**Six-axis electric motion platform, 1,000 kg class**

**Who needs it**
- Builders of driving and flight cockpits, ride seats and test rigs buy the platform ready to run and fit it under their own cabin or frame.

**Performance**
- Payload: 1,000 kg.
- Travel from mid-position, one axis at a time: 280 mm of heave in all, ±200 mm surge and sway, ±15° roll and pitch, ±20° yaw.
- Heave at 400 mm/s and 0.5 g with full payload.
- Life: 8,000 hours of motion at a mean speed of 150 mm/s.

**Size and fitting**
- Bolted to a flat concrete floor for work. Fully lowered, its top face is at most 850 mm up, so that people can board.
- At rest it stands within a 1.8 m circle, loose leads apart.
- Mass up to 350 kg.
- The payload frame bolts on from above with M10 screws.
- Two people can move the empty machine across a workshop and run it there for a trial. A crane can lift it.

**Supply and safety**
- 400 V three-phase with neutral, 16 A; Ethernet to the host computer.
- Electrical equipment to EN 60204-1, with a two-channel stop and a connection for a fence gate.
- After a stop or a loss of mains, the payload stays up.
- Indoors, 5 to 35 °C, some dust.

**Volume and cost**
- 100 a year.
- Works cost up to $16,000, for a selling price near $29,000.

**Our shop**
- Milling, turning, grinding, sheet metal, welding, coating and assembly in house. Regular suppliers cast, forge, extrude, mould, cut gears, heat-treat, plate and make circuit boards.

## Design

**Six equal legs**

The payload and about 70 kg of moving platform weigh 1,070 × 9.81 = 10.5 kN. At 0.5 g upward that becomes 15.7 kN.

Stacked stages, one for each axis, are easy to control. But the heave stage alone would then lift 15.7 kN and give 10.5 kN × 0.4 m/s = 4.2 kW, and I would design six different drives. Six equal legs between two plates share every motion. At 100 machines a year they also give 600 legs of one kind, which suits the cost aim.

The legs stand in a zigzag. Their lower joints lie 617 mm from the centre and the upper ones 511 mm, so each leg spans 402 mm sideways. Heave of 280 mm then takes 236 mm of stroke, and 15° of pitch takes 229 mm. I choose 270 mm, with joint centres from 623 to 893 mm apart. The height between the joint planes runs from √(623² − 402²) = 476 mm to √(893² − 402²) = 797 mm, which is 321 mm of heave.

**Keeping the leg short**

A motor in line with the screw is the simplest leg. Even after leaving out the 37 mm belt case, a 180 mm motor makes the leg 143 mm longer. The lowered top face would then stand at about 920 mm, against the 850 mm allowed. So the motor lies beside the barrel and drives by a toothed belt.

The belt also lets me buy a smaller motor. At mid-height a leg carries 10.5 kN / (6 × 0.845) = 2.1 kN. With a 10 mm lead and a 1:1 belt, 1 N m gives 565 N, so just raising the payload slowly needs 3.7 N m. A 1 kW motor is rated at 3.18 N m. With pulleys of 22 and 52 teeth, 1 N m gives 1,337 N. That makes 4.25 kN rated up to half the top speed, half as much at the top, and 10.8 kN at the drive's limit of 8.1 N m. Top speed is 6,000 / 60 × 22 / 52 × 10 = 423 mm/s. Six 1 kW motors and drives cost less than six of the next sizes.

The heaviest case for 0.5 g is at the bottom, where the legs lean most: 15.7 kN / (6 × 0.764) = 3.4 kN. That leaves over 7 kN for the inertia of the rotors.

A matched pair of 30304 taper bearings takes thrust both ways at the screw's lower end. I assume a mean load of 2.5 kN and 15 turns a second. With a thrust factor of 2, the bearing life is (34 / 5)^(10/3) million turns, about 11,000 hours. The 26 kN screw reaches (26 / 2.5)³ million turns, about 20,800 hours.

The rod is a 34.85 mm steel tube with a 27 mm bore, so the screw can run up inside it. Its weakest section is the thread relief, 125 mm², where an estimated 12 kN at the outer end stop gives 96 MPa; the thread's preload has to be added.

**Joints that swing far, and a rod that may turn**

Each leg end must swing about two axes. I estimate that an upper joint needs up to 60° about one pin, or 35° about both, when all six legs stand at the ends of their buffers in the worst mix. Common ball joints strike their necks before that, so I use crosses in needle cups, between waisted yokes. A trunnion takes half of the 12 kN at the end stop, 6 mm from its root. That is 36 N m on a 15 mm pin, or about 109 MPa. Where the 18 mm arm meets the hub, 6 kN × 12.4 mm gives about 130 MPa. Notches and fatigue are still to be worked out.

A leg also needs to twist. I leave the piston round and unkeyed, so that it turns in the barrel and no swivel is needed. The two joints react the screw's torque, 19 N m at peak. The twist shifts the nut by up to 0.8 mm, which the controller allows for.

All 24 yokes are alike. At 2,400 a year a forging die pays against milling them from solid. They are tempered 42CrMo4, because I estimate 430 MPa at the root of an ear. Half the yokes stand on blocks with seats sloped at 30°, close to the leg's 33°, so the joints start nearly straight. The blocks are milled aluminium: the two kinds come to 300 a year each, and a casting would still need its seats, recesses and holes machined.

**Barrel and end stops**

The barrel is a drawn aluminium profile. At about 220 m a year, one die gives the finished bore and the four switch slots, which saves boring 600 tubes and milling 2,400 slots. Bearing block, front cap, motor plate and belt case are milled.

Magnetic switches trip 1 mm past the stroke. Going in, 10 mm of run-out and 10 mm of polyurethane buffer follow; going out, 11 mm and 4 mm. After a loss of mains, I estimate that brake and buffer stop a leg in 19 of the 20 mm going in and 13 of the 15 mm going out. That is too close for an estimate: brake delay and buffer force must be measured before release. The 5 N m brake holds 5 × 2π × 2.36 / 0.01 = 7.4 kN at the rod. But a torn belt would part it from the screw and drop the leg with people aboard. Each screw needs its own spring brake, which sets at every stop and loss of mains, and when a sensor on the screw finds the belt torn; its size, and what it adds in height, mass, current and cost, have to be worked out.

**Light plates on a flat floor**

Both plates are 12 mm aluminium, cut by laser and drilled in a jig. In steel of the same thickness they would weigh about 137 kg more and break the mass limit. A welded frame would be stiffer on feet, but costs welding and machining. Bolted flat to concrete, the base plate doesn't need that stiffness.

Castors and three levelling feet carry only the empty machine. The feet stand 530 mm out, so the tipping line is 265 mm from the centre. A payload moved 200 mm sideways has 65 mm left; with its centre half a metre above the top plate, or 1.6 m up, about 0.04 g would tip it, leaving out the machine's own weight. So a plunger switch in the base plate senses the floor. It stands 3 mm proud underneath, and the floor presses it in. Until it closes, and the installer has confirmed the anchors, the controller keeps to 0.3 g and stops if the motors' torque shows a payload. A torn lead reads as no floor. The machine is lifted unplugged, when the controller can't see the switch open, so the confirmation lapses whenever the power goes off and is asked for again at each start. For work, the machine is lifted by its eye bolts and set on three stands beside its place, so that nobody reaches under a hanging load. The stands are welded from steel and come with the machine. At 200 mm they hold the castors 35 mm off the floor, and their 120 mm heads bear 420 mm from the centre, inside the posts. Castors and posts come off, it is lifted across and lowered to the floor, and six M16 anchors go in from above.

**Electrics on the base**

The cabinet rides on the base plate, so the machine arrives wired. The motor leads hang in spiral wrap to ducts along the base's edges, and nothing runs to the top plate. Six drives at 2.2 A and 1.5 A of control supply make 14.7 A.

The drives share one DC bus, but in heave all six legs fall together and return energy. A 22 Ω resistor takes 750² / 22 = 25.6 kW for a moment and 1.5 kW continuously. I estimate up to 25 kW and 1.2 kW, so the peak needs a measurement. The resistor stands outside the cabinet behind a heat shield. The safety relay first lets the controller halt the legs and set the brakes. After 0.3 s it cuts torque, contactors and brake supply.

**Building and servicing**

Legs are built complete, bolted to the base, and the top plate is lowered onto them. Straight keys reach the yoke screws past flutes in the ears. For a new belt, the platform is propped and six screws open the belt case, while both joints stay bolted. The large pulley comes off before the belt.

**Check against the brief**

- Payload 1,000 kg: met in motion with a low, centred load, at 10.5 kN / (6 × 0.764) = 2.3 kN a leg when level and lowered; a high or offset centre is to be tested. In the worst mix of strokes I estimate 4.8 kN on one leg against 4.25 kN rated, so the brakes must hold a long dwell there.
- Travel: met, with 321 mm heave, ±224 mm surge and sway, ±17.5° roll and pitch, and ±25° yaw.
- Heave speed: met, 474 mm/s at the top of travel, where it is lowest.
- 0.5 g: the force is there; to be tested with the rotors' inertia.
- Life: 11,000 hours calculated at the assumed mean load, without the belt's side pull; to be tested. A tenth more load leaves about 8,000, so side pull and preload must enter the sum, and belt, needle cups and bushes need their own.
- Lowered height: met without the screw brakes, 747 mm on the floor; they may raise it by 103 mm at most.
- Circle: met, 1,575 mm over the base's corners, and about 1,625 mm with the castors' brake pedals turned outward.
- Mass: met without the screw brakes, at an estimated 295 kg; the six may add 55 kg at most. To be weighed.
- M10 payload screws: met, four into each upper block through the top plate.
- Bolting to concrete: a corner pulls up to 7 kN; anchor type and depth are still to be chosen for the buyer's floor.
- Moving and lifting: met for the empty machine, but I limit trial runs on its feet to about 0.3 g. Taking off castors and posts is extra work at each installation, and the floor must be flat, since the base plate sits without packs.
- Supply and Ethernet: met for steady running without the screw brakes, at 14.7 A with all drives at rated power; the brakes may add 1.3 A at most. Lifting at 0.5 g and 400 mm/s takes 15.7 kN × 0.4 m/s = 6.3 kW plus losses, more than the drives' 6 kW, so short peaks on the 16 A breaker are to be tested.
- EN 60204-1 and the stop circuit, with its socket for the fence gate: to be tested.
- Payload stays up after a stop or a loss of mains: missed, since a torn belt drops a leg until each screw has its own brake. Holding by the motors' brakes, with whole belts, is to be tested.
- Dust and 35 °C: filters, wipers and seals are there; cabinet temperature to be tested.
- Works cost: not costed, which must be done before release. Equal legs, 1 kW motors, one yoke, the barrel profile and laser-cut plates serve it.

**Still open**

Not yet in the model that follows:
- Brake and sensor on each screw: holds up release.
- Stands: sized but not drawn; needed by the first installation.
- Controller software for the 0.3 g limit, payload check and anchor confirmation: needed by the first trial run.

design.py (build123d, millimetres) builds the pieces and their assembly, and ends with product, the parts list, where each made piece names the folder of its shop programs. Its other words: bodies: what moves as one, the first standing still; joins: how the copies of a body hold; joints: a tree, each at 0 in the pose drawn; loops: pins that close a linkage; couples: gears, screws, belts and cables; cables: drawn only; order: each copy with the way it comes from, and how far; show: about six seconds of the product at work; carries: the load of its use; yearly: how many are made in a year; spec: the ratings, loads, sizes and flows of such a product; drives: what moves each axis; tools: tool points with their payload. Part 1 of 4:

FILE: design.py
"""Six-axis electric motion platform, 1000 kg class: six ball-screw cylinders on universal joints between two plates."""

import math
from collections import namedtuple

from build123d import *


# ---------------------------------------------------------------- sizes

PITCH = {3: 0.5, 4: 0.7, 5: 0.8, 6: 1, 8: 1.25, 10: 1.5, 16: 2, 20: 2.5}  # ISO coarse threads
CORE = {3: 2.5, 4: 3.3, 5: 4.2, 6: 5, 8: 6.8, 10: 8.5, 16: 14, 20: 17.5}  # tap drills
CLEAR = {3: 3.4, 4: 4.5, 5: 5.5, 6: 6.6, 8: 9, 10: 11, 16: 18}
RUNOUT = 2  # pitches of drilled hole under a blind thread
LEAD_IN = 0.5
DOWEL_PLAY, DOWEL_SLIDE = 0.04, 1  # the second dowel of a pair stands in a slot: its play across, and its further room along

# Plates: triangles with cut corners; a reach runs from the centre to a corner's flat
PLATE_T = 12
BASE_REACH, BASE_FLAT, BASE_Z = 775, 280, 165
TOP_REACH, TOP_FLAT, TOP_Z = 665, 285, 1047
DECK_Z = BASE_Z + PLATE_T
LOWER_ANGLES, UPPER_ANGLES, SIDE_ANGLES = (-30, 90, 210), (-90, 30, 150), (0, 120, 240)
LOWER_REACH, UPPER_REACH = 742, 635  # to the blocks' outer faces

# Joint blocks: the origin is the middle of the outer edge on the plate, x points outward
BLOCK_D, BLOCK_W, BLOCK_H, BLOCK_CORNER = 190, 300, 105, 18
SEAT_SLOPE, SEAT_AZIMUTH = 30, 120
SEAT_X, SEAT_Y, RIDGE_HALF = -118, 70, 75
LOWER_CLOCK, UPPER_CLOCK = 0, 90  # the way a block's yoke is turned on its seat
BLOCK_SCREWS = [(x, y) for x in (-20, -170) for y in (-120, 120)]
BLOCK_SCREW_Z, BLOCK_CBORE = 14, 15
BLOCK_DOWELS, BLOCK_DOWEL_D, BLOCK_DOWEL_DEPTH = [(-95, -110), (-95, 110)], 10, 14
PLATE_DOWEL_D = BLOCK_DOWEL_D - 0.02  # the blocks' m6 dowels are pressed into the plates
EYE_X, EYE_DEPTH, EYE_NUT_H, EYE_SHANK = -29, 35, 18, 48
CASTOR_X, CASTOR_BOLTS = -52, [(x, y) for x in (-42, 42) for y in (-35.5, 35.5)]
CORNER_BOLTS = [(CASTOR_X + x, y) for x, y in CASTOR_BOLTS]  # castor studs below, payload bolts above
PAYLOAD_TAP_DEPTH, CASTOR_STUD_L = 22, 25
ANCHOR = (EYE_X, 0)  # a lower block's eye bolt hole goes on through block and plate, for an M16 floor anchor

# Universal joints: a yoke stands on its flange, its eyes lie along x
YOKE_D, YOKE_T, YOKE_H = 100, 7, 58
YOKE_PCD, YOKE_BOLT_ANGLES, YOKE_TAP_DEPTH = 84, range(30, 360, 60), 16  # the bolt circle of a DIN 100 drive-shaft flange
SPIGOT_D, SPIGOT_H, RECESS_H = 56, 2.5, 3  # a 45 degree pilot that finds its seat from a slant
RECESS_D = SPIGOT_D + 0.1
BALL_R, WAIST_R, NECK_R, NECK_Z = 42, 32, 29.8, 14
EYE_R, EYE_UNDER, EAR_FACE = 20, 15, 36  # the eye's arc goes on 15 degrees under its middle
KEY_WAY_D = 9  # a flute in each edge of an ear lets a straight 6 mm key down to the screw under it
EAR_WAIST, EAR_FOOT = (17, 41), (22, 24)  # half width and height: the other yoke's ear swings into this waist
THROAT_HALF, THROAT_Z, FORGE_DRAFT = 21, 13, 5  # an eye holds 9 to 11.5 of its cup's 14, all round
TIP_Z, TIP_BEVEL = 11, 40  # only the tip of an ear is bevelled inside, from this far over the eye's middle, to let the cross in
CUP_D, CUP_BORE, CUP_IN, CUP_OUT = 28, 15.02, 18.5, 32.5
CLIP_T, CLIP_GROOVE_D, CLIP_GROOVE_W = 1.2, 29.4, 1.3  # DIN 472, 28 x 1.2; rings are picked by thickness to take up the end play
TRUNNION_D, TRUNNION_END, ARM_D, ARM_ROOT, ARM_END, ROOT_R = 14.98, 29, 18, 9.1, 17.8, 0.6
HUB_D, HUB_H, HUB_DRAFT, GREASE_WAY, GREASE_WELL, NIPPLE_DEPTH = 26, 20, 10, 3, 13, 7.5

# Cylinder: z runs up the leg from the lower cross, x points to the motor
STROKE, STROKE_IN = 270, 118  # working stroke, and how much of it lies inward of the pose as drawn
STROKE_OUT = STROKE - STROKE_IN
SWITCH_PAST = 1  # behind the switches a leg has 10 of run-out and 10 of buffer going in, 11 and 4 going out
TWIST = 30  # the two universal joints turn a rod in its barrel by 28 degrees at most, whatever the six strokes are
CASE_X0, CASE_X1, CASE_W, CASE_H, CASE_FLOOR, CASE_EDGE = -53, 143, 106, 37, 14, 1
BAY_L, BAY_W, BAY_R, BAY_UP, BAY_D, HUB_HOLE_D = 135, 82, 11, 6, 94, 46  # room for the belt and the large pulley
WINDOW_AT, WINDOW_D = (65, 22), 30  # a plugged hole in the floor, to see the belt and to try its tension
CASE_SCREWS = [(x, y) for x in (-45, 45, 135) for y in (-46.5, 46.5)]
CASE_CBORE, CASE_CBORE_H, CASE_TAP_DEPTH = 9.5, 6, 11
CASE_DOWELS, CASE_DOWEL_D, CASE_DOWEL_DEPTH = [(-25, 46.5), (90, -46.5)], 6, 9
MOTOR_PLATE_H, BEARING_BLOCK_H, BARREL_L, CAP_T = 21, 35, 365, 10
MOTOR_PLATE_Z = YOKE_H + CASE_H
BEARING_BLOCK_Z = MOTOR_PLATE_Z + MOTOR_PLATE_H
BARREL_Z = BEARING_BLOCK_Z + BEARING_BLOCK_H
CAP_Z = BARREL_Z + BARREL_L
BARREL_W, BARREL_CORNER, BARREL_BORE, BARREL_LEAD_IN = 72, 4, 60, 1
TIES = [(x, y) for x in (-28, 28) for y in (-28, 28)]
TIE_CBORE, TIE_CBORE_H, TIE_DEPTH = 11, 6.5, 19
SLOT_X, SLOT_D, SLOT_MOUTH, SLOT_DEPTH = 15, 4.2, 3, 2.8  # C-slots for 4 mm round switches
GREASE_CUP_Z = (20, BARREL_L - 20)  # for the bearings, and for the bore
NUT_CUP_Z = 37  # in the inner face: it feeds the ball nut when the leg is parked at the inner end of its stroke
PILOT_D, PILOT_H, CAP_PILOT_H = 59.9, 6, 11
MOUTH_D, MOUTH_H, BLOCK_PILOT_D = 66, 6.5, 65.9  # the barrel's lower end is opened out for a hollow pilot
WELL_D, WELL_DEPTH = 59, 19  # the lower buffer stands in a well of the bearing block, and the nut dips through it
BUFFER_D, BUFFER_BORE, BUFFER_H, BUFFER_SEAT_D, BUFFER_SUNK = 55, 46, 28, 54.2, 3
ORING_D, BLOCK_ORING_D, ORING_CORD, ORING_DEEP, ORING_GROOVE_W, ORING_AT = 56, 62, 2, 1.55, 2.6, 2.7
STOP_D, STOP_NECK_D, STOP_STRETCH, STOP_H, STOP_SUNK = 53, 44, 1.2, 12, 8  # the upper buffer, stretched over the piston's neck
BUSH_D, BUSH_L, WIPER_D, WIPER_H, CAP_LAND_D, VENT_X, VENT_D = 40, 15, 43, 5, 36, 26, 2.5
BREATHER_D, BREATHER_L, BREATHER_SEAT = 4, 3, 3.5
ROD_BORE, ROD_D, ROD_NOMINAL, ROD_L = 27, 34.85, 35, 354  # the bush closes in by 0.07 as it is pressed
ROD_THREAD, ROD_PITCH, ROD_END, ROD_RELIEF_D, ROD_RELIEF_W = 32, 1.5, 12, 29.8, 2.5
ROD_FLANGE_T, ROD_LOCK_Z, ROD_LOCK_DEEP, ROD_LOCK_L = 16, 7, 20, 5
ROD_FLATS, ROD_FLATS_L = 32, 8  # for a spanner, close under the flange, where the wiper does not reach
ROD_VENT_D, ROD_VENT_Z = 4, ROD_END + 4  # the hollow rod breathes into the barrel, past the ball nut

# Inside the cylinder
SCREW_D, SCREW_LEAD, SCREW_L, JOURNAL_D, DRIVE_END_D, TIP_D = 25, 10, 365, 20, 15, 12
HOLD_KEY, HOLD_KEY_DEPTH = 6, 8  # a hexagon socket holds the screw while its locknut is drawn
NUT_D, NUT_L, NUT_THREAD, NUT_PITCH, NUT_NOSE_L, NUT_SUNK, NUT_FLATS, NUT_FLATS_L = 43, 55, 40, 1.5, 16, 16.5, 41, 12  # it screws into the piston
PISTON_D, PISTON_L, PISTON_LOCK_Z, NUT_RELIEF_W = 56.5, 45, 40.5, 3
PISTON_BORE_L = PISTON_L - ROD_END
BAND_D, BAND_W, BAND_ROOT, BAND_Z, BAND_LAP, BAND_GAP = 59.9, 5.6, 55, (4.5, 17), 8, 2
LUBE_Z, LUBE_D, LUBE_GROOVE_D = 12.5, 3, 40  # the way from between the two bands to the ball track
AIR_D, AIR_PCD, AIR_Z, AIR_ROOT = 3, 49, 24, 45  # air passes under the bands by four holes and a groove
MAGNET_D, MAGNET_W, MAGNET_ROOT, MAGNET_Z = 56, 5, 50, 29
GUIDE_D, GUIDE_L = 26.6, 10
BEARING_D, BEARING_T, BEARING_B, BEARING_C, BEARING_SUNK, SHOULDER_D = 52, 16.25, 15, 13, 18, 44  # 30304
NOSE_D, NOSE_H, NOSE_ROOM = 58, 14, 0.5  # the block reaches into the motor plate, so that one bore holds both cups
SHIM_BORE, SHIM_T = 42, 0.5  # chosen at assembly, so that the plate pinches both cups
BEARING_Z = BEARING_BLOCK_Z - BEARING_SUNK
SHOULDER_Z = BEARING_Z + BEARING_T + BEARING_B
SEAL_D, SEAL_H, SEAL_BOSS_D, SEAL_BOSS_H, SLEEVE_D, SLEEVE_L = 40, 7, 66, 5, 28, 9.75
SLEEVE_Z = BEARING_Z + BEARING_T - BEARING_B - SLEEVE_L
LOCKNUT_D, LOCKNUT_FACE_D, LOCKNUT_H, TAB_W, TAB_WASHER_T, TAB_REACH = 32, 26, 6, 4, 1, 8.5  # KM4 with MB4
LOCKNUT_Z = SLEEVE_Z - TAB_WASHER_T - LOCKNUT_H
STEP_Z = LOCKNUT_Z - 0.5  # where the journal steps down to the drive end
BELT_PITCH, BELT_TEETH, BELT_W, BELT_BACK, BELT_LAND = 5, 74, 20, 1.17, 0.57  # HTD 5M
BELT_TOOTH = [(0.58, 1.94), (1.07, 1.6), (1.4, 0.97), (1.6, 0)]
SCREW_TEETH, MOTOR_TEETH, PULLEY_L, PULLEY_FLANGE_T, PULLEY_HUB_D, PULLEY_HUB_L = 52, 22, 25, 1.5, 32, 9
PULLEY_Z = YOKE_H + CASE_FLOOR + 1.5
DISH_D, LOCK_HUB_D = 68, 44  # the screw pulley is dished round the seal's boss and the locknut
LOCK_D, LOCK_L, LOCK_FLANGE_D, LOCK_FLANGE_T, LOCK_HEAD = 28, 13, 38, 3, 4  # the keyless bush in its hub
MOTOR_KEY = (6, 20, 94)  # width, length, middle along the leg

# Servo motor, 80 mm flange: 70 pilot, four M6 on a 90 circle, 19 shaft
MOTOR_X, MOTOR_W, MOTOR_L, MOTOR_FLANGE_T = 89.29, 80, 180, 10  # MOTOR_X is what the belt's length gives
MOTOR_PILOT_D, MOTOR_PILOT_H, MOTOR_SHAFT_D, MOTOR_SHAFT_L, MOTOR_PCD = 70, 3, 19, 35, 90
MOTOR_SCREWS = [(MOTOR_PCD / 2 * math.cos(math.radians(a)), MOTOR_PCD / 2 * math.sin(math.radians(a))) for a in range(45, 360, 90)]
MOTOR_SLIDE, MOTOR_WINDOW_D, MOTOR_RECESS_H, NUT_SLOT_W, NUT_SLOT_L, NUT_SLOT_H = 3, 48, 3.5, 10.2, 23, 6.5
MOTOR_NUT_FLATS, MOTOR_NUT_H = 10, 5  # square nuts DIN 557 M6 bridge the motor's slots
MOTOR_RECESS_D, ROTOR_D = MOTOR_PILOT_D + 0.2, 40
POWER_PLUG, ENCODER_PLUG = (88, 7, 34, 26, 18, 0), (138, -5, 26, 30, 14, -7)  # z and y on the motor; length, width, height; y of the outlet
PLUG_NOSE, PLUG_GRIP = 8, 0.06
MOTOR_RATED, MOTOR_RPM, EFFICIENCY = 3.18, 6000, 0.9  # 1 kW: the rated torque holds to half the top speed, and is halved at the top
MOTOR_PEAK = 8.1  # the drive's limit, for the belt and the screw; the motor could give 9.55

# The leads of a leg, in their spiral wrap, are held by a P-clip on the motor plate and by one in the duct
WRAP_D, WRAP_CLIP_W, WRAP_CLIP_T, WRAP_CLIP_FOOT, WRAP_CLIP_HOLE = 18, 12, 2.3, 1.8, 17
WRAP_X, WRAP_Y, WRAP_Z = 138.5, 47, WRAP_D / 2 + WRAP_CLIP_T
WRAP_TAPS, WRAP_TAP_DEPTH = [(WRAP_X - WRAP_CLIP_HOLE, s * WRAP_Y) for s in (-1, 1)], 12  # one for a left leg, one for a right

# Castors and feet
CASTOR_PLATE, CASTOR_PLATE_T, RACE_D, RACE_H = (114, 100), 4, 76, 12
WHEEL_D, WHEEL_W, CASTOR_TRAIL, FORK_GAP, FORK_T = 125, 46, 42, 56, 5
WHEEL_SEAM, FORK_RIVETS, FORK_RIVET_D = 1.5, [(15, -40), (19, -53)], 9
CASTOR_TURNS = (-8, 30, 112)
FOOT_REACH, POST_D, POST_L, POST_THREAD_L, POST_TOP_THREAD_L = 530, 60, 100, 70, 24
FOOT_D, FOOT_Z, FOOT_PAD_H, FOOT_HEX, FOOT_HEX_H, FOOT_L, FOOT_RUNOUT = 50, 25, 15, 19, 10, 100, 4
FOOT_LOCK_Z, FOOT_LOCK_L = 10, 20  # a set screw on the post's inner side keeps the foot's setting
FOOT_UP = 10.5  # to the end of the post's thread

# Cable ducts along the long edges
DUCT_L, DUCT_W, DUCT_H, DUCT_WALL, DUCT_Y, DUCT_LID_T = 830, 40, 30, 1.5, -432, 2
DUCT_NOTCH_W, DUCT_NOTCH_Z, DUCT_NOTCH_R, FRONT_NOTCH_X, TRIM_T, TRIM_H = 72, 3, 4, 320, 1.5, 25
LIE_Y, LIE_Z, DUCT_CLIP_X, GROMMET_X, GROMMET_T, GROMMET_H = -6, DUCT_WALL + WRAP_Z, 386, 400, 10, 23.5
DUCT_SCREWS, DUCT_CLIP_SCREWS = ([(s * x, LIE_Y + WRAP_CLIP_HOLE) for s in (-1, 1)] for x in (240, DUCT_CLIP_X))
DUCT_WASHER_T, DUCT_HOLE_AT, DUCT_HOLE_D = 0.6, (400, 18), 4  # a small hole in the outer wall, near one end
DUCT_HALF = [(DUCT_W / 2, 0), (DUCT_W / 2, DUCT_H), (DUCT_W / 2 - 1.7, DUCT_H), (DUCT_W / 2 - 2.1, DUCT_H - 1), (DUCT_W / 2 - 2.1, DUCT_H - 2),
             (DUCT_W / 2 - DUCT_WALL, DUCT_H - 2.6), (DUCT_W / 2 - DUCT_WALL, DUCT_WALL)]
DUCT_LID_HALF = [(DUCT_W / 2, DUCT_LID_T), (DUCT_W / 2, 0), (DUCT_W / 2 - 2.2, 0), (DUCT_W / 2 - 2.2, -2.1), (DUCT_W / 2 - 1.65, -2.65),
                 (DUCT_W / 2 - 2.4, -4.5), (DUCT_W / 2 - 3.6, -4.5), (DUCT_W / 2 - 3.6, 0)]

# Cabinet: the origin is the middle of its floor, the fan is in the -y wall
CABINET_L, CABINET_W, CABINET_H, CABINET_ANGLE, CABINET_SHIFT = 560, 460, 274, 30, -28
SHEET_T, SHEET_R, CABINET_LIP, END_GAP = 1.5, 1.5, 20, 2
GRILLE_W, GRILLE_T, GRILLE_CUT, GRILLE_X, GRILLE_Z, GRILLE_PILOT = 160, 6, 126, 162, 147, 2.8
GRILLE_SCREWS = [(x, y) for x in (-71, 71) for y in (-71, 71)]
SUPPLY_X, SUPPLY_Z, CARRIER_SCREWS = -184, 160, [(0, -21.5), (0, 21.5)]
STOP_AT, STOP_HOLE = (-146, -120), 22.3
# The cabinet's top, back, ends and inside
LID_SCREWS, CLINCH_HOLE = [(x, y * (CABINET_W / 2 - 13)) for x in (-240, 0, 240) for y in (-1, 1)], 5.4
GLAND_HOLE, GLAND_Z, END_GLANDS, BACK_GLANDS = 32.3, 44, (-150, -90, -30, 30), (-10, -70, 232)
SOCKET_X, EARTH_AT = -40, (30, 110)  # the sockets stand one over the other in the back wall, and point past the resistor to the base's edge
INLET_AT, HOST_AT, GUARD_AT, PENDANT_AT = ((SOCKET_X, z) for z in (105, 155, 190, 225))
GUARD_HOLE, LID_EARTH_AT, BASE_EARTH_AT, LUG_T, LUG_L, LUG_TUBE_D, EARTH_NUT_H = 16.2, (30, 120), (30, 285), 1.7, 18, 5.6, 5.2
SUPPLY_SIZE, SUPPLY_SCREWS = (97, 159, 30), [(x, y) for x in (-38.5, 38.5) for y in (-58.5, 58.5)]
CARRIER_T, CARRIER_SINK_D, CARRIER_SUNK = 5, 8.7, 1  # the supply's screws may go only 2 into its base
PANEL_L, PANEL_W, PANEL_T, SPACER_H = 500, 400, 5, 10
PANEL_Z = SHEET_T + SPACER_H + PANEL_T
PANEL_SCREWS = [(x, y) for x in (-235, 235) for y in (-85, 85)]
DRIVE_W, DRIVE_L, DRIVE_H, DRIVE_Y, DRIVE_TAB, DRIVE_PLUG_H = 55, 170, 175, 15, 93, 15
DRIVE_X = [68 * (k - 2.5) for k in range(6)]
DRIVE_PORTS = {"mains": (12, -66), "motor": (12, -33), "link out": (12, 0), "encoder": (12, 33), "limits": (12, 66),
               "dc bus": (-14, -66), "control": (-14, -33), "link in": (-14, 0), "safe off": (-14, 33), "brake": (-14, 66)}
RAIL_X, RAIL_Y, RAIL_L, RAIL_H = -40, -144, 410, 7.5
RAIL_UNITS = {"Controller": (-195, 76, 90, 75, 6), "Safety relay": (-133, 45, 90, 110, 8), "Terminals": (-76, 64, 60, 48, 8),
              "Contactor": (-19, 45, 77, 86, 4), "Breaker": (89, 72, 84, 72, 4), "Control terminals": (139, 24, 60, 48, 4)}  # x, width, length, height, poles
CONTACTOR_PITCH, SHOULDER_DROP = 47, 12
FILTER_AT, FILTER_SIZE, CHOPPER_AT, CHOPPER_SIZE, TAB_OUT = (196, RAIL_Y), (80, 56, 60), (130, 150), (140, 60, 60), 8  # the filter stands crosswise
BOARD_AT, BOARD_L, BOARD_W, BOARD_T, STANDOFF_H = (-160, 160), 170, 70, 1.6, 10
BOARD_PORTS, BOARD_FEED = [(25 * (k - 2.5), -19) for k in range(6)], (-42, 23)  # a plug for each leg, and one for 24 V
BOARD_SCREWS = [(x * (BOARD_L / 2 - 5), y * (BOARD_W / 2 - 5)) for x in (-1, 0, 1) for y in (-1, 1)]
PANEL_TAPS = ([(x, DRIVE_Y + s * DRIVE_TAB) for x in DRIVE_X for s in (-1, 1)]
              + [(FILTER_AT[0], FILTER_AT[1] + s * (FILTER_SIZE[0] / 2 + TAB_OUT)) for s in (-1, 1)]
              + [(CHOPPER_AT[0] + s * (CHOPPER_SIZE[0] / 2 + TAB_OUT), CHOPPER_AT[1]) for s in (-1, 1)])
RAIL_SCREWS = [(RAIL_X + s * (RAIL_L / 2 - 7), RAIL_Y) for s in (-1, 1)]
TAB_T = 2

# The floor switch screws into the base plate beside the cabinet, in whose frame its place is given; its plunger closes it after 2 of its 3
FLOOR_AT, FLOOR_TURN, FLOOR_D, FLOOR_PITCH, FLOOR_PROUD = (319, 200), 135, 12, 1, 3
FLOOR_NUT_H, FLOOR_HEAD_Z, FLOOR_OUTLET = 4, 6, (14, 0, 14)

# The braking resistor stands behind the cabinet, in a bright shield that is open at the top and toward the rear block
RESISTOR_Y, RESISTOR_SIZE, RESISTOR_LEAD_X, RESISTOR_NOSE, RESISTOR_NOSE_D = 440, (300, 120, 110), 33, 20, 24
SHIELD_L, SHIELD_W, SHIELD_H, SHIELD_HOLE = 344, 137, 115, 28  # the belt cases swing just over it
SHIELD_Y = RESISTOR_SIZE[1] / 2 - SHIELD_W  # of its front face
RESISTOR_SCREWS = [(x * (RESISTOR_SIZE[0] / 2 + TAB_OUT), y * 40) for x in (-1, 1) for y in (-1, 1)]

# Main switch and stop pendant lie on the floor by their coiled leads, in the cabinet's frame; in use both hang outside the fence
SWITCH_BOX_AT, SWITCH_BOX, PENDANT_BOX_AT, PENDANT_BOX = (-70, 1000), (100, 140, 85), (70, 990), (68, 106, 53)
BOX_NOSE, BOX_LID_H, BUTTON_Y = 22, 15, 20
MAINS_PLUG_L, PENDANT_PLUG_L = 90, 55

UP, DOWN = (Align.CENTER, Align.CENTER, Align.MIN), (Align.CENTER, Align.CENTER, Align.MAX)


# ---------------------------------------------------------------- features that many pieces share

def polar(radius, angle):
    return radius * math.cos(math.radians(angle)), radius * math.sin(math.radians(angle))


def both_sides(half):
    return half + [(-x, y) for x, y in half[::-1]]


def outline(plane, points):
    with BuildSketch(plane) as sketch:
        Polygon(*points, align=None)
    return sketch.sketch


def half_section(points):
    """The sketch of a round piece, from (diameter, z) points."""
    return outline(Plane.XZ, [(d / 2, z) for d, z in points])


def cut_corners(x0, x1, width, corner):
    y = width / 2
    return [(x1, corner - y), (x1, y - corner), (x1 - corner, y), (x0 + corner, y), (x0, y - corner), (x0, corner - y), (x0 + corner, -y), (x1 - corner, -y)]


def ring_points(outside, inside, height, edge=0.3):
    return [(inside + 2 * edge, 0), (outside - 2 * edge, 0), (outside, edge), (outside, height - edge), (outside - 2 * edge, height),
            (inside + 2 * edge, height), (inside, height - edge), (inside, edge)]


def drill(d, depth):
    Cylinder(d / 2, depth, align=DOWN, mode=Mode.SUBTRACT)


def bore(d, depth, lead_in=LEAD_IN):
    drill(d, depth)
    Cone(d / 2, d / 2 + lead_in, lead_in, align=DOWN, mode=Mode.SUBTRACT)


def tap(d, depth):
    drill(d, depth)
    drill(CORE[d], depth + RUNOUT * PITCH[d])


def underside(points, z=0):
    return [Location((x, y, z), (180, 0, 0)) for x, y in points]


def topside(points, z):
    return [Location((x, y, z)) for x, y in points]


def hexagon(across_flats, z, height, mode=Mode.ADD):
    with BuildSketch(Plane.XY.offset(z)) as sketch:
        RegularPolygon(across_flats / 2, 6, major_radius=False)
    extrude(sketch.sketch, amount=height, mode=mode)


def slots(z, points, length, width, angle=0):
    with BuildSketch(Plane.XY.offset(z)) as sketch:
        with Locations(*points):
            SlotOverall(length, width, rotation=angle)
    return sketch.sketch


def dowel_slot(dowels, d):
    """Length, width and angle of the second dowel's slot, which points at the first dowel."""
    (x0, y0), (x1, y1) = dowels
    width = d + DOWEL_PLAY
    return width + DOWEL_SLIDE, width, math.degrees(math.atan2(y1 - y0, x1 - x0))


def dowel_seats(dowels, d, depth):
    """In a piece's underside: the round hole places it, and the slot keeps it from turning."""
    with Locations(*underside(dowels[:1])):
        drill(d, depth)
    extrude(slots(0, dowels[1:], *dowel_slot(dowels, d)), amount=depth, mode=Mode.SUBTRACT)


RECESS = [(RECESS_D, 0), (RECESS_D - 2 * SPIGOT_H, -SPIGOT_H), (RECESS_D - 2 * SPIGOT_H, -RECESS_H)]


def recess_cutter():
    with BuildPart() as cutter:
        revolve(half_section([(0, 0), *RECESS, (0, -RECESS_H)]), Axis.Z)
    return cutter.part


# ---------------------------------------------------------------- where the blocks and legs stand

def seat(side):
    """The sloping face of a block that carries a yoke; its x is level and points outward."""
    lean = Vector(*polar(1, side * SEAT_AZIMUTH))
    height = BLOCK_H - math.tan(math.radians(SEAT_SLOPE)) * lean.dot(Vector(SEAT_X, side * (SEAT_Y - RIDGE_HALF)))
    normal = lean * math.sin(math.radians(SEAT_SLOPE)) + Vector(0, 0, math.cos(math.radians(SEAT_SLOPE)))
    return Plane((SEAT_X, side * SEAT_Y, height), x_dir=polar(1, side * (SEAT_AZIMUTH - 90)), z_dir=normal)


def point(place, x=0, y=0, z=0):
    return (place * Pos(x, y, z)).position


def way(place, x=0, y=0, z=0):
    return point(place, x, y, z) - place.position


LOWER_BLOCKS = [Rot(0, 0, a) * Pos(LOWER_REACH, 0, DECK_Z) for a in LOWER_ANGLES]
UPPER_BLOCKS = [Rot(0, 0, a) * Pos(UPPER_REACH, 0, TOP_Z) * Rot(180, 0, 0) for a in UPPER_ANGLES]
CABINET = Rot(0, 0, CABINET_ANGLE) * Pos(CABINET_SHIFT, 0, DECK_Z)
DUCTS = [Rot(0, 0, a) * Pos(0, DUCT_Y, DECK_Z) for a in SIDE_ANGLES]
RESISTOR = Pos(0, RESISTOR_Y, DECK_Z)
FEET = [Rot(0, 0, a) * Pos(FOOT_REACH, 0, 0) for a in LOWER_ANGLES]
CASTORS = [block * Pos(CASTOR_X, 0, -PLATE_T) for block in LOWER_BLOCKS]
FORKS = [castor * Rot(0, 0, turn) for castor, turn in zip(CASTORS, CASTOR_TURNS)]
AXLE = Pos(CASTOR_TRAIL, 0, WHEEL_D / 2 - BASE_Z) * Rot(90, 0, 0)

Leg = namedtuple("Leg", "cylinder piston length yokes crosses duct side")


def lay_leg(k, side):
    foot = LOWER_BLOCKS[k] * seat(side).location * Rot(0, 0, LOWER_CLOCK)
    head = UPPER_BLOCKS[(k + (side > 0)) % 3] * seat(side).location * Rot(0, 0, UPPER_CLOCK)
    low, high = point(foot, z=YOKE_H), point(head, z=YOKE_H)
    along, length = (high - low).normalized(), (high - low).length
    cylinder = Plane(low, x_dir=along.cross(way(foot, x=1)).cross(along), z_dir=along).location
    rod = Plane(high, x_dir=along.cross(way(head, x=1)), z_dir=along).location
    yokes = [foot, cylinder * Pos(0, 0, YOKE_H) * Rot(180, 0, 90), rod * Pos(0, 0, -YOKE_H), head]
    crosses = [Plane(at, x_dir=way(a, x=1), z_dir=way(a, x=1).cross(way(b, x=1))).location for at, a, b in ((low, *yokes[:2]), (high, *yokes[2:]))]
    piston = rod * Pos(0, 0, 2 * ROD_END - YOKE_H - ROD_FLANGE_T - ROD_L - PISTON_L)
    return Leg(cylinder, piston, length, yokes, crosses, (k + (side > 0)) % 3, side)


LEGS = [lay_leg(k, side) for k in range(3) for side in (-1, 1)]
YOKES = [yoke for leg in LEGS for yoke in leg.yokes]
CROSSES = [cross for leg in LEGS for cross in leg.crosses]


def on_plate(blocks, points):
    return [tuple(point(block, *p))[:2] for block in blocks for p in points]


def plate_corners(reach, flat, angles):
    return [tuple(Vector(reach, s * flat / 2).rotate(Axis.Z, a))[:2] for a in angles for s in (-1, 1)]


BASE_OUTLINE = plate_corners(BASE_REACH, BASE_FLAT, LOWER_ANGLES)
TOP_OUTLINE = plate_corners(TOP_REACH, TOP_FLAT, UPPER_ANGLES)
BASE_HOLES = [("tap", 8, on_plate(LOWER_BLOCKS, BLOCK_SCREWS)), ("ream", PLATE_DOWEL_D, on_plate(LOWER_BLOCKS, BLOCK_DOWELS)),
              ("tap", 10, on_plate(LOWER_BLOCKS, CORNER_BOLTS)), ("drill", CLEAR[16], on_plate(FEET, [(0, 0)]) + on_plate(LOWER_BLOCKS, [ANCHOR])),
              ("tap", 5, on_plate(DUCTS, DUCT_SCREWS + DUCT_CLIP_SCREWS) + on_plate([RESISTOR], RESISTOR_SCREWS)),
              ("tap", 6, on_plate([CABINET], [*PANEL_SCREWS, BASE_EARTH_AT])), ("tap", FLOOR_D, on_plate([CABINET], [FLOOR_AT]))]
TOP_HOLES = [("tap", 8, on_plate(UPPER_BLOCKS, BLOCK_SCREWS)), ("ream", PLATE_DOWEL_D, on_plate(UPPER_BLOCKS, BLOCK_DOWELS)),
             ("drill", CLEAR[10], on_plate(UPPER_BLOCKS, CORNER_BOLTS))]
PANEL_HOLES = [("drill", CLEAR[6], PANEL_SCREWS), ("tap", 4, PANEL_TAPS + RAIL_SCREWS),
               ("tap", 3, [(BOARD_AT[0] + x, BOARD_AT[1] + y) for x, y in BOARD_SCREWS])]
PANEL_OUTLINE = cut_corners(-PANEL_L / 2, PANEL_L / 2, PANEL_W, 8)


# ---------------------------------------------------------------- base and platform

def drilled_plate(corners, thickness, holes):
    """A group of holes has its kind, its diameter, its places and, if countersunk."""
    with BuildPart() as plate:
        extrude(outline(Plane.XY, corners), amount=thickness, dir=(0, 0, 1))
        for _, d, points, *sinks in holes:
            with Locations(*topside(points, thickness)):
                drill(d, thickness)
                for sink in sinks:
                    Cone(d / 2, sink / 2, (sink - d) / 2, align=DOWN, mode=Mode.SUBTRACT)
    return plate.part


def make_base_plate():
    return drilled_plate(BASE_OUTLINE, PLATE_T, BASE_HOLES)


def make_top_plate():
    return drilled_plate(TOP_OUTLINE, PLATE_T, TOP_HOLES)


BLOCK_OUTLINE = cut_corners(-BLOCK_D, 0, BLOCK_W, BLOCK_CORNER)


def yoke_bolts(clock=0):
    return [polar(YOKE_PCD / 2, a + clock) for a in YOKE_BOLT_ANGLES]


def joint_block(clock, payload_bolts=(), anchors=()):
    recess = recess_cutter()
    with BuildPart() as block:
        extrude(outline(Plane.XY, BLOCK_OUTLINE), amount=BLOCK_H, dir=(0, 0, 1))
        for side in (-1, 1):
            split(bisect_by=seat(side), keep=Keep.BOTTOM)
            with Locations(seat(side)):
                add(recess, mode=Mode.SUBTRACT)
                with Locations(*yoke_bolts(clock)):
                    tap(8, YOKE_TAP_DEPTH)
        with Locations(*topside(BLOCK_SCREWS, BLOCK_H)):
            drill(CLEAR[8], BLOCK_H)
            drill(BLOCK_CBORE, BLOCK_H - BLOCK_SCREW_Z)
        with Locations((EYE_X, 0, BLOCK_H)):
            tap(20, EYE_DEPTH)
        dowel_seats(BLOCK_DOWELS, BLOCK_DOWEL_D, BLOCK_DOWEL_DEPTH)
        for place in underside(payload_bolts):
            with Locations(place):
                tap(10, PAYLOAD_TAP_DEPTH)
        for place in underside(anchors):
            with Locations(place):
                drill(CORE[20], BLOCK_H)
    return block.part


def make_lower_block():
    return joint_block(LOWER_CLOCK, anchors=[ANCHOR])


def make_upper_block():
    return joint_block(UPPER_CLOCK, payload_bolts=CORNER_BOLTS)


FOOT_LOCK = Location((-POST_D / 2, 0, FOOT_LOCK_Z), (0, -90, 0))


def make_foot_post():
    """An M16 screw from above draws it against the base plate."""
    with BuildPart() as post:
        revolve(half_section([(CORE[16], 0), (POST_D - 2, 0), (POST_D, 1), (POST_D, POST_L - 1), (POST_D - 2, POST_L), (CORE[16], POST_L)]), Axis.Z)
        with Locations(*underside([(0, 0)])):
            drill(16, POST_THREAD_L)
        with Locations((0, 0, POST_L)):
            drill(16, POST_TOP_THREAD_L)
        with Locations(FOOT_LOCK):
            drill(8, POST_D / 2)
    return post.part


FOOT_NECK_Z = FOOT_PAD_H + FOOT_HEX_H
FOOT_OUTSIDE = [(13, FOOT_L), (16, FOOT_L - 1.5), (16, FOOT_NECK_Z), (21.5, FOOT_NECK_Z), (21.5, FOOT_PAD_H), (36, FOOT_PAD_H - 1),
                (FOOT_D, FOOT_PAD_H - 7), (FOOT_D, 1), (FOOT_D - 2, 0)]


def make_foot():
    with BuildPart() as foot:
        revolve(half_section([(0, FOOT_L), *FOOT_OUTSIDE, (0, 0)]), Axis.Z)
        with BuildSketch(Plane.XY.offset(FOOT_PAD_H)):  # spanner flats
            Circle(FOOT_D / 2)
            RegularPolygon(FOOT_HEX / 2, 6, major_radius=False, mode=Mode.SUBTRACT)
        extrude(amount=FOOT_HEX_H, mode=Mode.SUBTRACT)
    return foot.part


def duct(notch_x):
    with BuildPart() as channel:
        extrude(outline(Plane.YZ, both_sides(DUCT_HALF)), amount=DUCT_L / 2, both=True)
        with Locations(*topside(DUCT_SCREWS + DUCT_CLIP_SCREWS, DUCT_WALL)):
            drill(CLEAR[5], DUCT_WALL)
        with Locations(Location((DUCT_HOLE_AT[0], -DUCT_W / 2, DUCT_HOLE_AT[1]), (90, 0, 0))):
            drill(DUCT_HOLE_D, DUCT_WALL)
        with Locations((notch_x, DUCT_W / 2, DUCT_NOTCH_Z)):  # the cables leave here for the cabinet
            Box(DUCT_NOTCH_W, 2 * DUCT_NOTCH_R, DUCT_H, align=UP, mode=Mode.SUBTRACT)
    return channel.part


def make_front_duct():
    return duct(FRONT_NOTCH_X)


def make_duct():
    return duct(0)


def make_duct_lid():
    with BuildPart() as lid:
        extrude(outline(Plane.YZ, both_sides(DUCT_LID_HALF)), amount=DUCT_L / 2, both=True)
    return lid.part


def make_duct_grommet():
    with BuildPart() as grommet:
        Box(GROMMET_T, DUCT_W - 2 * DUCT_WALL - 0.4, GROMMET_H, align=UP)
        chamfer(grommet.edges().filter_by(Axis.X), 1)
        with Locations((0, LIE_Y, WRAP_Z)):
            Cylinder(WRAP_D / 2, GROMMET_T, rotation=(0, 90, 0), mode=Mode.SUBTRACT)
    return grommet.part


def make_notch_trim():
    """Lines the three cut edges of a duct's notch; the wall's middle lies on y = 0."""
    with BuildPart() as trim:
        with Locations((0, 0, DUCT_WALL)):
            Box(DUCT_NOTCH_W + 4 * TRIM_T, DUCT_WALL + 2 * TRIM_T, TRIM_H - DUCT_WALL, align=UP)
        Box(2 * DUCT_NOTCH_W, DUCT_WALL, DUCT_H, align=UP, mode=Mode.SUBTRACT)
        with Locations((0, 0, DUCT_NOTCH_Z)):
            Box(DUCT_NOTCH_W, DUCT_WALL, TRIM_H - DUCT_NOTCH_Z, align=UP)
        with Locations((0, 0, DUCT_NOTCH_Z + TRIM_T)):
            Box(DUCT_NOTCH_W - 2 * TRIM_T, DUCT_W, DUCT_H, align=UP, mode=Mode.SUBTRACT)
    return trim.part


def make_wrap_clip():
    """Its screw stands on the origin, and the wrap runs along y."""
    # band and rubber liner are drawn as one
    with BuildPart() as clip:
        with BuildSketch(Plane.XZ):
            with Locations((WRAP_CLIP_HOLE, WRAP_Z)):
                Circle(WRAP_Z)
            Polygon((-WRAP_CLIP_W / 2, 0), (WRAP_CLIP_HOLE + 2, 0), (WRAP_CLIP_HOLE + 2, WRAP_CLIP_FOOT), (-WRAP_CLIP_W / 2, WRAP_CLIP_FOOT), align=None)
            with Locations((WRAP_CLIP_HOLE, WRAP_Z)):
                Circle(WRAP_D / 2, mode=Mode.SUBTRACT)
        extrude(amount=WRAP_CLIP_W / 2, both=True)
        with Locations((0, 0, WRAP_CLIP_FOOT)):
            drill(CLEAR[5], WRAP_CLIP_FOOT)
    return clip.part


# ---------------------------------------------------------------- universal joint

def throat_sketch(y):
    """The gap between the ears, widened by the forging's draft at y from the parting."""
    more, top = abs(y) * math.tan(math.radians(FORGE_DRAFT)), YOKE_H + 2 * EYE_R
    knee = YOKE_H + TIP_Z
    half = [(THROAT_HALF + more, THROAT_Z - more), (THROAT_HALF + more, knee), (THROAT_HALF + more + (top - knee) * math.tan(math.radians(TIP_BEVEL)), top)]
    with BuildSketch(Plane.XZ.offset(-y)) as gap:
        Polygon(*both_sides(half), align=None)
        fillet(gap.vertices().group_by(Axis.Y)[0], THROAT_HALF - 1 + more)
    return gap.sketch


def yoke_throat():
    with BuildPart() as throat:
        for y in (-BALL_R, BALL_R):
            loft([throat_sketch(0), throat_sketch(y)], ruled=True)
    return throat.part


def yoke_fork():
    """The two ears and their waist, as forged."""
    throat = yoke_throat()
    with BuildPart() as fork:
        with Locations((0, 0, YOKE_H)):
            Sphere(BALL_R, rotation=(0, 0, 90))
        Cylinder(WAIST_R, YOKE_H, align=UP, rotation=(0, 0, 90))
        with BuildSketch(Plane.YZ):
            with BuildLine():
                eye = CenterArc((0, YOKE_H), EYE_R, -EYE_UNDER, 180 + 2 * EYE_UNDER)
                flank = [(EAR_FOOT[0] + EAR_FOOT[1], 0), EAR_FOOT, EAR_WAIST]
                Polyline(eye @ 1, *[(-y, z) for y, z in flank[::-1]], *flank, eye @ 0)
            make_face()
        extrude(amount=2 * BALL_R, both=True, mode=Mode.INTERSECT)
        add(throat, mode=Mode.SUBTRACT)
        with Locations(*yoke_bolts()):
            Cylinder(KEY_WAY_D / 2, YOKE_H + EYE_R, align=UP, mode=Mode.SUBTRACT)
    return fork.part


YOKE_FLANGE = [(SPIGOT_D - 2 * SPIGOT_H, -SPIGOT_H), (SPIGOT_D, 0), (YOKE_D - 1, 0), (YOKE_D, 0.5), (YOKE_D, YOKE_T)]


def make_yoke():
    fork = yoke_fork()
    with BuildPart() as yoke:
        add(fork)
        revolve(half_section([(2 * NECK_R, 0), (YOKE_D, 0), (YOKE_D, NECK_Z), (2 * NECK_R, NECK_Z)]), Axis.Z, mode=Mode.SUBTRACT)
        revolve(half_section([(0, -SPIGOT_H), *YOKE_FLANGE, (0, YOKE_T)]), Axis.Z)
        with Locations(*topside(yoke_bolts(), YOKE_T)):
            drill(CLEAR[8], YOKE_T)
        with Locations(*[Location((0, 0, YOKE_H), (0, a, 0)) for a in (-90, 90)]):
            with Locations((0, 0, EAR_FACE)):
                Cylinder(BALL_R, BALL_R - EAR_FACE + 1, align=UP, mode=Mode.SUBTRACT)
                bore(CUP_D, EAR_FACE)
            with Locations((0, 0, CUP_OUT + CLIP_GROOVE_W)):
                drill(CLIP_GROOVE_D, CLIP_GROOVE_W)
    return yoke.part


def cross_hub():
    top = HUB_D - HUB_H * math.tan(math.radians(HUB_DRAFT))
    with BuildPart() as hub:
        revolve(half_section([(0, -HUB_H / 2), (top, -HUB_H / 2), (HUB_D, 0), (top, HUB_H / 2), (0, HUB_H / 2)]), Axis.Z)
        fillet([e for e in hub.edges().filter_by(GeomType.CIRCLE) if abs(e.center().Z) > 1], 1.5)
    return hub.part


TRUNNION = [(TRUNNION_D - 2, TRUNNION_END), (TRUNNION_D, TRUNNION_END - 1), (TRUNNION_D, ARM_END), (ARM_D, ARM_END)]
ARMS = [Rot(0, 0, a) * Rot(0, 90, 0) for a in range(0, 360, 90)]


def make_cross():
    hub = cross_hub()
    with BuildPart() as arm:
        revolve(half_section([(0, TRUNNION_END), *TRUNNION, (ARM_D, ARM_ROOT), (0, ARM_ROOT)]), Axis.Z)
        fillet(arm.edges().filter_by(GeomType.CIRCLE).filter_by_position(Axis.Z, ARM_END - 0.1, ARM_END + 0.1).sort_by(SortBy.RADIUS)[0], ROOT_R)
    with BuildPart() as cross:
        add(hub, rotation=(0, 0, 45))
        with Locations(*ARMS):
            add(arm.part)
        for turn in ((0, 90, 0), (90, 0, 0)):  # grease ways to the four cups
            Cylinder(GREASE_WAY / 2, 2 * TRUNNION_END, rotation=turn, mode=Mode.SUBTRACT)
        with Locations((0, 0, HUB_H / 2)):
            drill(6, NIPPLE_DEPTH)
            drill(CORE[6], GREASE_WELL)
            with Locations((0, 0, -GREASE_WELL)):
                Cone(0, CORE[6] / 2, 0.3 * CORE[6], align=DOWN, mode=Mode.SUBTRACT)
    return cross.part


def make_needle_cup():
    """Stands on its yoke's axis, measured from the middle of the cross."""
    # the needles and the lip seal are drawn as part of the cup
    with BuildPart() as cup:
        revolve(half_section([(0, TRUNNION_END + 0.05), (CUP_BORE, TRUNNION_END + 0.05), (CUP_BORE, CUP_IN), (CUP_D - 2, CUP_IN), (CUP_D + 0.04, CUP_IN + 1.5),
                              (CUP_D + 0.04, CUP_OUT - 0.4), (CUP_D - 0.8, CUP_OUT), (17, CUP_OUT), (16, CUP_OUT - 0.5), (0, CUP_OUT - 0.5)]), Axis.Z)
    return cup.part


def circlip(outside, inside, thickness):
    # drawn without the lugs for the pliers
    with BuildPart() as clip:
        Cylinder(outside / 2, thickness, align=UP)
        Cylinder(inside / 2, thickness, align=UP, mode=Mode.SUBTRACT)
        with Locations((outside / 2, 0)):
            Box(outside / 2, outside / 8, 3 * thickness, mode=Mode.SUBTRACT)
    return clip.part


# ---------------------------------------------------------------- cylinder

CASE_OUTLINE = cut_corners(CASE_X0, CASE_X1, CASE_W, CASE_EDGE)
BARREL_OUTLINE = cut_corners(-BARREL_W / 2, BARREL_W / 2, BARREL_W, BARREL_CORNER)


def belt_bay(z):
    with BuildSketch(Plane.XY.offset(z)) as bay:
        with Locations((BAY_L / 2, 0)):
            RectangleRounded(BAY_L, BAY_W, BAY_R)
        Circle(BAY_D / 2)
    return bay.sketch


def make_belt_case():
    recess = recess_cutter()
    with BuildPart() as case:
        extrude(outline(Plane.XY, CASE_OUTLINE), amount=CASE_H, dir=(0, 0, 1))
        extrude(belt_bay(CASE_FLOOR), amount=CASE_H, mode=Mode.SUBTRACT)
        add(recess, rotation=(180, 0, 0), mode=Mode.SUBTRACT)
        with Locations((0, 0, CASE_FLOOR)):  # the yoke closes this hole
            drill(HUB_HOLE_D, CASE_FLOOR)
        with Locations(*underside(yoke_bolts(90))):
            drill(8, CASE_FLOOR)
        with Locations(*underside([WINDOW_AT])):
            bore(WINDOW_D, CASE_FLOOR)
        with Locations(*underside(CASE_SCREWS)):
            drill(CLEAR[5], CASE_H)
            drill(CASE_CBORE, CASE_CBORE_H)
        with Locations(*topside(CASE_DOWELS, CASE_H)):
            drill(CASE_DOWEL_D, CASE_DOWEL_DEPTH)
    return case.part


MOTOR_SLOTS = [(MOTOR_X + x, y) for x, y in MOTOR_SCREWS]


def make_motor_plate():
    with BuildPart() as plate:
        extrude(outline(Plane.XY, CASE_OUTLINE), amount=MOTOR_PLATE_H, dir=(0, 0, 1))
        extrude(belt_bay(0), amount=BAY_UP, mode=Mode.SUBTRACT)
        with Locations((0, 0, BAY_UP)):
            Cylinder(SEAL_BOSS_D / 2, BAY_UP + SEAL_BOSS_H, align=DOWN)
        with Locations((0, 0, MOTOR_PLATE_H)):
            bore(NOSE_D + 2 * NOSE_ROOM, NOSE_H + NOSE_ROOM)
        with Locations((0, 0, MOTOR_PLATE_H - NOSE_H - NOSE_ROOM)):  # the lower cup centres the plate
            bore(BEARING_D, BEARING_SUNK + SHIM_T - NOSE_H - NOSE_ROOM)
        with Locations((0, 0, MOTOR_PLATE_H - BEARING_SUNK - SHIM_T)):
            bore(SEAL_D, MOTOR_PLATE_H)
        with Locations(*underside(TIES)):
            drill(CLEAR[6], MOTOR_PLATE_H)
            drill(TIE_CBORE, BAY_UP + TIE_CBORE_H)
        # the motor slides in these slots to tension the belt
        extrude(slots(MOTOR_PLATE_H, [(MOTOR_X, 0)], MOTOR_RECESS_D + MOTOR_SLIDE, MOTOR_RECESS_D), amount=-MOTOR_RECESS_H, mode=Mode.SUBTRACT)
        extrude(slots(0, [(MOTOR_X, 0)], MOTOR_WINDOW_D + MOTOR_SLIDE, MOTOR_WINDOW_D), amount=MOTOR_PLATE_H, mode=Mode.SUBTRACT)
        extrude(slots(0, MOTOR_SLOTS, CLEAR[6] + MOTOR_SLIDE, CLEAR[6]), amount=MOTOR_PLATE_H, mode=Mode.SUBTRACT)
        extrude(slots(0, MOTOR_SLOTS, NUT_SLOT_L, NUT_SLOT_W), amount=BAY_UP + NUT_SLOT_H, mode=Mode.SUBTRACT)
        with Locations(*underside(CASE_SCREWS)):
            tap(5, CASE_TAP_DEPTH)
        dowel_seats(CASE_DOWELS, CASE_DOWEL_D, CASE_DOWEL_DEPTH)
        with Locations(*topside(WRAP_TAPS, MOTOR_PLATE_H)):
            tap(5, WRAP_TAP_DEPTH)
    return plate.part


def pilot(d, z, height):
    """The round nose that centres an end piece in the barrel, with its O-ring groove."""
    low, high, root = z + ORING_AT - ORING_GROOVE_W / 2, z + ORING_AT + ORING_GROOVE_W / 2, d - 2 * ORING_DEEP
    return half_section([(0, z), (d, z), (d, low), (root, low), (root, high), (d, high), (d, z + height - LEAD_IN), (d - 2 * LEAD_IN, z + height), (0, z + height)])

BEARING_SEAT_H = 2 * BEARING_T - BEARING_SUNK + NOSE_H
BUFFER_Z = BEARING_BLOCK_H + PILOT_H - WELL_DEPTH - BUFFER_SUNK


def make_bearing_block():
    with BuildPart() as block:
        extrude(outline(Plane.XY, BARREL_OUTLINE), amount=BEARING_BLOCK_H, dir=(0, 0, 1))
        revolve(pilot(BLOCK_PILOT_D, BEARING_BLOCK_H, PILOT_H), Axis.Z)
        revolve(half_section([(0, 0), (NOSE_D, 0), (NOSE_D, LEAD_IN - NOSE_H), (NOSE_D - 2 * LEAD_IN, -NOSE_H), (0, -NOSE_H)]), Axis.Z)
        with Locations((0, 0, BEARING_BLOCK_H + PILOT_H)):
            bore(WELL_D, WELL_DEPTH)
            drill(BUFFER_SEAT_D, WELL_DEPTH + BUFFER_SUNK)
            drill(SHOULDER_D, BEARING_BLOCK_H + PILOT_H)
        with Locations(*underside([(0, 0)], -NOSE_H)):
            bore(BEARING_D, BEARING_SEAT_H)
        with Locations(*underside(TIES)):
            drill(CLEAR[6], BEARING_BLOCK_H)
    return block.part


def make_front_cap():
    """Drawn from its outer face, with the pilot upward."""
    with BuildPart() as cap:
        extrude(outline(Plane.XY, BARREL_OUTLINE), amount=CAP_T, dir=(0, 0, 1))
        revolve(pilot(PILOT_D, CAP_T, CAP_PILOT_H), Axis.Z)
        with Locations((0, 0, CAP_T + CAP_PILOT_H)):
            drill(CAP_LAND_D, CAP_T + CAP_PILOT_H)
            bore(BUSH_D, BUSH_L)
            with Locations((VENT_X, 0)):  # the barrel breathes through a filter plug
                drill(VENT_D, CAP_T + CAP_PILOT_H)
        with Locations(*underside([(0, 0)])):
            bore(WIPER_D, WIPER_H)
            with Locations((VENT_X, 0)):
                drill(BREATHER_D, BREATHER_SEAT)
        with Locations(*underside(TIES)):
            drill(CLEAR[6], CAP_T)
            drill(TIE_CBORE, TIE_CBORE_H)
    return cap.part


SLOTS = [(x, y * (BARREL_W / 2 - SLOT_DEPTH)) for x in (-SLOT_X, SLOT_X) for y in (-1, 1)]


def barrel_profile():
    with BuildSketch() as profile:
        Polygon(*BARREL_OUTLINE, align=None)
        Circle(BARREL_BORE / 2, mode=Mode.SUBTRACT)
        with Locations(*SLOTS):
            Circle(SLOT_D / 2, mode=Mode.SUBTRACT)
        with GridLocations(2 * SLOT_X, BARREL_W, 2, 2):
            Rectangle(SLOT_MOUTH, 2 * SLOT_DEPTH, mode=Mode.SUBTRACT)
    return profile.sketch


GREASE_CUPS = [Location((0, -BARREL_W / 2, z), (90, 0, 0)) for z in GREASE_CUP_Z] + [Location((-BARREL_W / 2, 0, NUT_CUP_Z), (0, -90, 0))]


def make_barrel():
    with BuildPart() as barrel:
        extrude(barrel_profile(), amount=BARREL_L)
        with Locations(*underside([(0, 0)])):
            bore(MOUTH_D, MOUTH_H)
        with Locations(*underside([(0, 0)], MOUTH_H), (0, 0, BARREL_L)):
            bore(BARREL_BORE, BARREL_LEAD_IN, BARREL_LEAD_IN)
        with Locations(*underside(TIES), *topside(TIES, BARREL_L)):
            tap(6, TIE_DEPTH)
        with Locations(*GREASE_CUPS):
            drill(6, BARREL_W / 4)
    return barrel.part


def make_grease_cup():
    """Only 2 proud, so that the point of a grease gun reaches it at a slant, between the yokes' ears too."""
    with BuildPart() as cup:
        revolve(half_section([(2, -5), (6, -5), (6, 0), (9, 0), (9, 1.5), (8, 2), (6, 2), (2, 0)]), Axis.Z)
    return cup.part


def ring(outside, inside, height, edge=0.3):
    with BuildPart() as part:
        revolve(half_section(ring_points(outside, inside, height, edge)), Axis.Z)
    return part.part


ROD_BUSH = (BUSH_D + 0.08, ROD_NOMINAL, BUSH_L, LEAD_IN)
STOP_RING = (STOP_D, STOP_NECK_D - STOP_STRETCH, STOP_H, LEAD_IN)
BUFFER_RING = (BUFFER_D, BUFFER_BORE, BUFFER_H, LEAD_IN)
SCREW_GUIDE = (GUIDE_D, TIP_D + 0.1, GUIDE_L, 1)
SEAL_SLEEVE = (SLEEVE_D, JOURNAL_D + 0.02, SLEEVE_L, 0.3)


def make_rod_bush():
    return ring(*ROD_BUSH)


def make_stop_ring():
    """Polyurethane of 95 Shore A: about 12 kN and 22 J before metal meets metal, with room to bulge."""
    return ring(*STOP_RING)


def make_buffer_ring():
    """The same polyurethane: about 10 kN and 52 J in 10 of travel, by when it nearly fills the room between well and nut."""
    return ring(*BUFFER_RING)


def make_screw_guide():
    return ring(*SCREW_GUIDE)


def make_seal_sleeve():
    return ring(*SEAL_SLEEVE)


ROD_TIP = [(ROD_THREAD - 2.4, 0), (ROD_THREAD, 1.2), (ROD_THREAD, ROD_END - ROD_RELIEF_W), (ROD_RELIEF_D, ROD_END - ROD_RELIEF_W), (ROD_RELIEF_D, ROD_END),
           (ROD_D - 2 * LEAD_IN, ROD_END), (ROD_D, ROD_END + LEAD_IN)]


def make_rod():
    tip = [(ROD_BORE, 0), *ROD_TIP]
    with BuildPart() as rod:
        revolve(half_section(tip + [(d, ROD_L - z) for d, z in tip[::-1]]), Axis.Z)
        with Locations((0, 0, ROD_L - ROD_END)), GridLocations(1, ROD_FLATS + ROD_D, 1, 2):
            Box(ROD_D, ROD_D, ROD_FLATS_L, align=DOWN, mode=Mode.SUBTRACT)
        with Locations(Location((0, ROD_D / 2, ROD_VENT_Z), (-90, 0, 0))):
            drill(ROD_VENT_D, ROD_D / 2)
    return rod.part


ROD_LOCK = Location((YOKE_D / 2, 0, ROD_LOCK_Z), (0, 90, 0))


def make_rod_flange():
    top = [(d, ROD_FLANGE_T + z) for d, z in RECESS]
    with BuildPart() as flange:
        revolve(half_section([(ROD_THREAD, 0), (YOKE_D - 2, 0), (YOKE_D, 1), (YOKE_D, ROD_FLANGE_T - 1), (YOKE_D - 2, ROD_FLANGE_T), *top, (ROD_THREAD, top[-1][1])]), Axis.Z)
        with Locations(*topside(yoke_bolts(), ROD_FLANGE_T)):
            drill(8, ROD_FLANGE_T)
        with Locations(ROD_LOCK):  # a set screw locks the thread
            drill(5, YOKE_D / 2)
            drill(CLEAR[5], ROD_LOCK_DEEP)
    return flange.part


PISTON_GROOVES = [(BAND_ROOT, z, BAND_W) for z in BAND_Z] + [(AIR_ROOT, AIR_Z, AIR_D), (MAGNET_ROOT, MAGNET_Z, MAGNET_W)]
AIR_HOLES = [polar(AIR_PCD / 2, a) for a in range(45, 360, 90)]
NUT_LOCK = Location((BAND_ROOT / 2, 0, BAND_Z[0] + BAND_W / 2), (0, 90, 0))  # the lower band covers its set screw
PISTON_LOCK = Location((STOP_NECK_D / 2, 0, PISTON_LOCK_Z), (0, 90, 0))
PISTON_NECK = [(STOP_NECK_D - 2 * LEAD_IN, PISTON_L), (STOP_NECK_D, PISTON_L - LEAD_IN), (STOP_NECK_D, PISTON_L - STOP_SUNK), (PISTON_D, PISTON_L - STOP_SUNK)]
LUBE_WAY = Location((-PISTON_D / 2, 0, LUBE_Z), (0, -90, 0))


def make_piston():
    """Round and unkeyed: its turning in the barrel is the leg's sixth freedom."""
    with BuildPart() as piston:
        revolve(half_section([(NUT_D + 2 * LEAD_IN, 0), (PISTON_D - 2, 0), (PISTON_D, 1), *PISTON_NECK[::-1], (ROD_THREAD, PISTON_L),
                              (ROD_THREAD, PISTON_BORE_L), (NUT_THREAD, PISTON_BORE_L), (NUT_THREAD, NUT_SUNK), (NUT_D, NUT_SUNK), (NUT_D, LEAD_IN)]), Axis.Z)
        # with the leg parked, the inner grease cup opens between the two bands, whatever the twist; this hole leads on to the nut's groove
        with Locations(LUBE_WAY):
            drill(LUBE_D, PISTON_D / 2)
        for root, z, width in PISTON_GROOVES:
            revolve(half_section([(root, z), (BARREL_BORE, z), (BARREL_BORE, z + width), (root, z + width)]), Axis.Z, mode=Mode.SUBTRACT)
        with Locations(*underside(AIR_HOLES)):
            drill(AIR_D, AIR_Z)
        with Locations(PISTON_LOCK, NUT_LOCK):
            drill(5, STOP_NECK_D / 2)
    return piston.part


# ---------------------------------------------------------------- bought parts of the cylinder

def washer(outside, inside, thickness):
    with BuildPart() as disc:
        Cylinder(outside / 2, thickness, align=UP)
        Cylinder(inside / 2, thickness, align=UP, mode=Mode.SUBTRACT)
    return disc.part


def split_ring(outside, inside, width):
    with BuildPart() as band:
        Cylinder(outside / 2, width, align=UP)
        Cylinder(inside / 2, width, align=UP, mode=Mode.SUBTRACT)
        with Locations((0, outside / 2)):
            Box(2, outside / 2, 3 * width, mode=Mode.SUBTRACT)
    return band.part


def make_guide_band():
    """Its stepped ends lap, so that it holds the grease."""
    with BuildPart() as band:
        Cylinder(BAND_D / 2, BAND_W, align=UP)
        Cylinder(BAND_ROOT / 2, BAND_W, align=UP, mode=Mode.SUBTRACT)
        with Locations((0, BAND_D / 2, BAND_W / 2)):
            Box(BAND_LAP, BAND_D / 2, 0.05, mode=Mode.SUBTRACT)
            for side, align in ((-1, DOWN), (1, UP)):
                with Locations((side * BAND_LAP / 2, 0)):
                    Box(BAND_GAP, BAND_D / 2, BAND_W, align=align, mode=Mode.SUBTRACT)
    return band.part


def o_ring(inside):
    with BuildPart() as seal:
        Torus((inside + ORING_CORD) / 2, ORING_CORD / 2)
    return seal.part


def make_case_plug():
    # its ribs are left plain
    with BuildPart() as plug:
        revolve(half_section([(0, -2), (WINDOW_D + 2, -2), (WINDOW_D + 4, -1), (WINDOW_D + 4, 0), (WINDOW_D + 0.1, 0), (WINDOW_D + 0.1, 9), (WINDOW_D - 1, 10),
                              (WINDOW_D - 3, 10), (WINDOW_D - 3, 0), (0, 0)]), Axis.Z)
    return plug.part
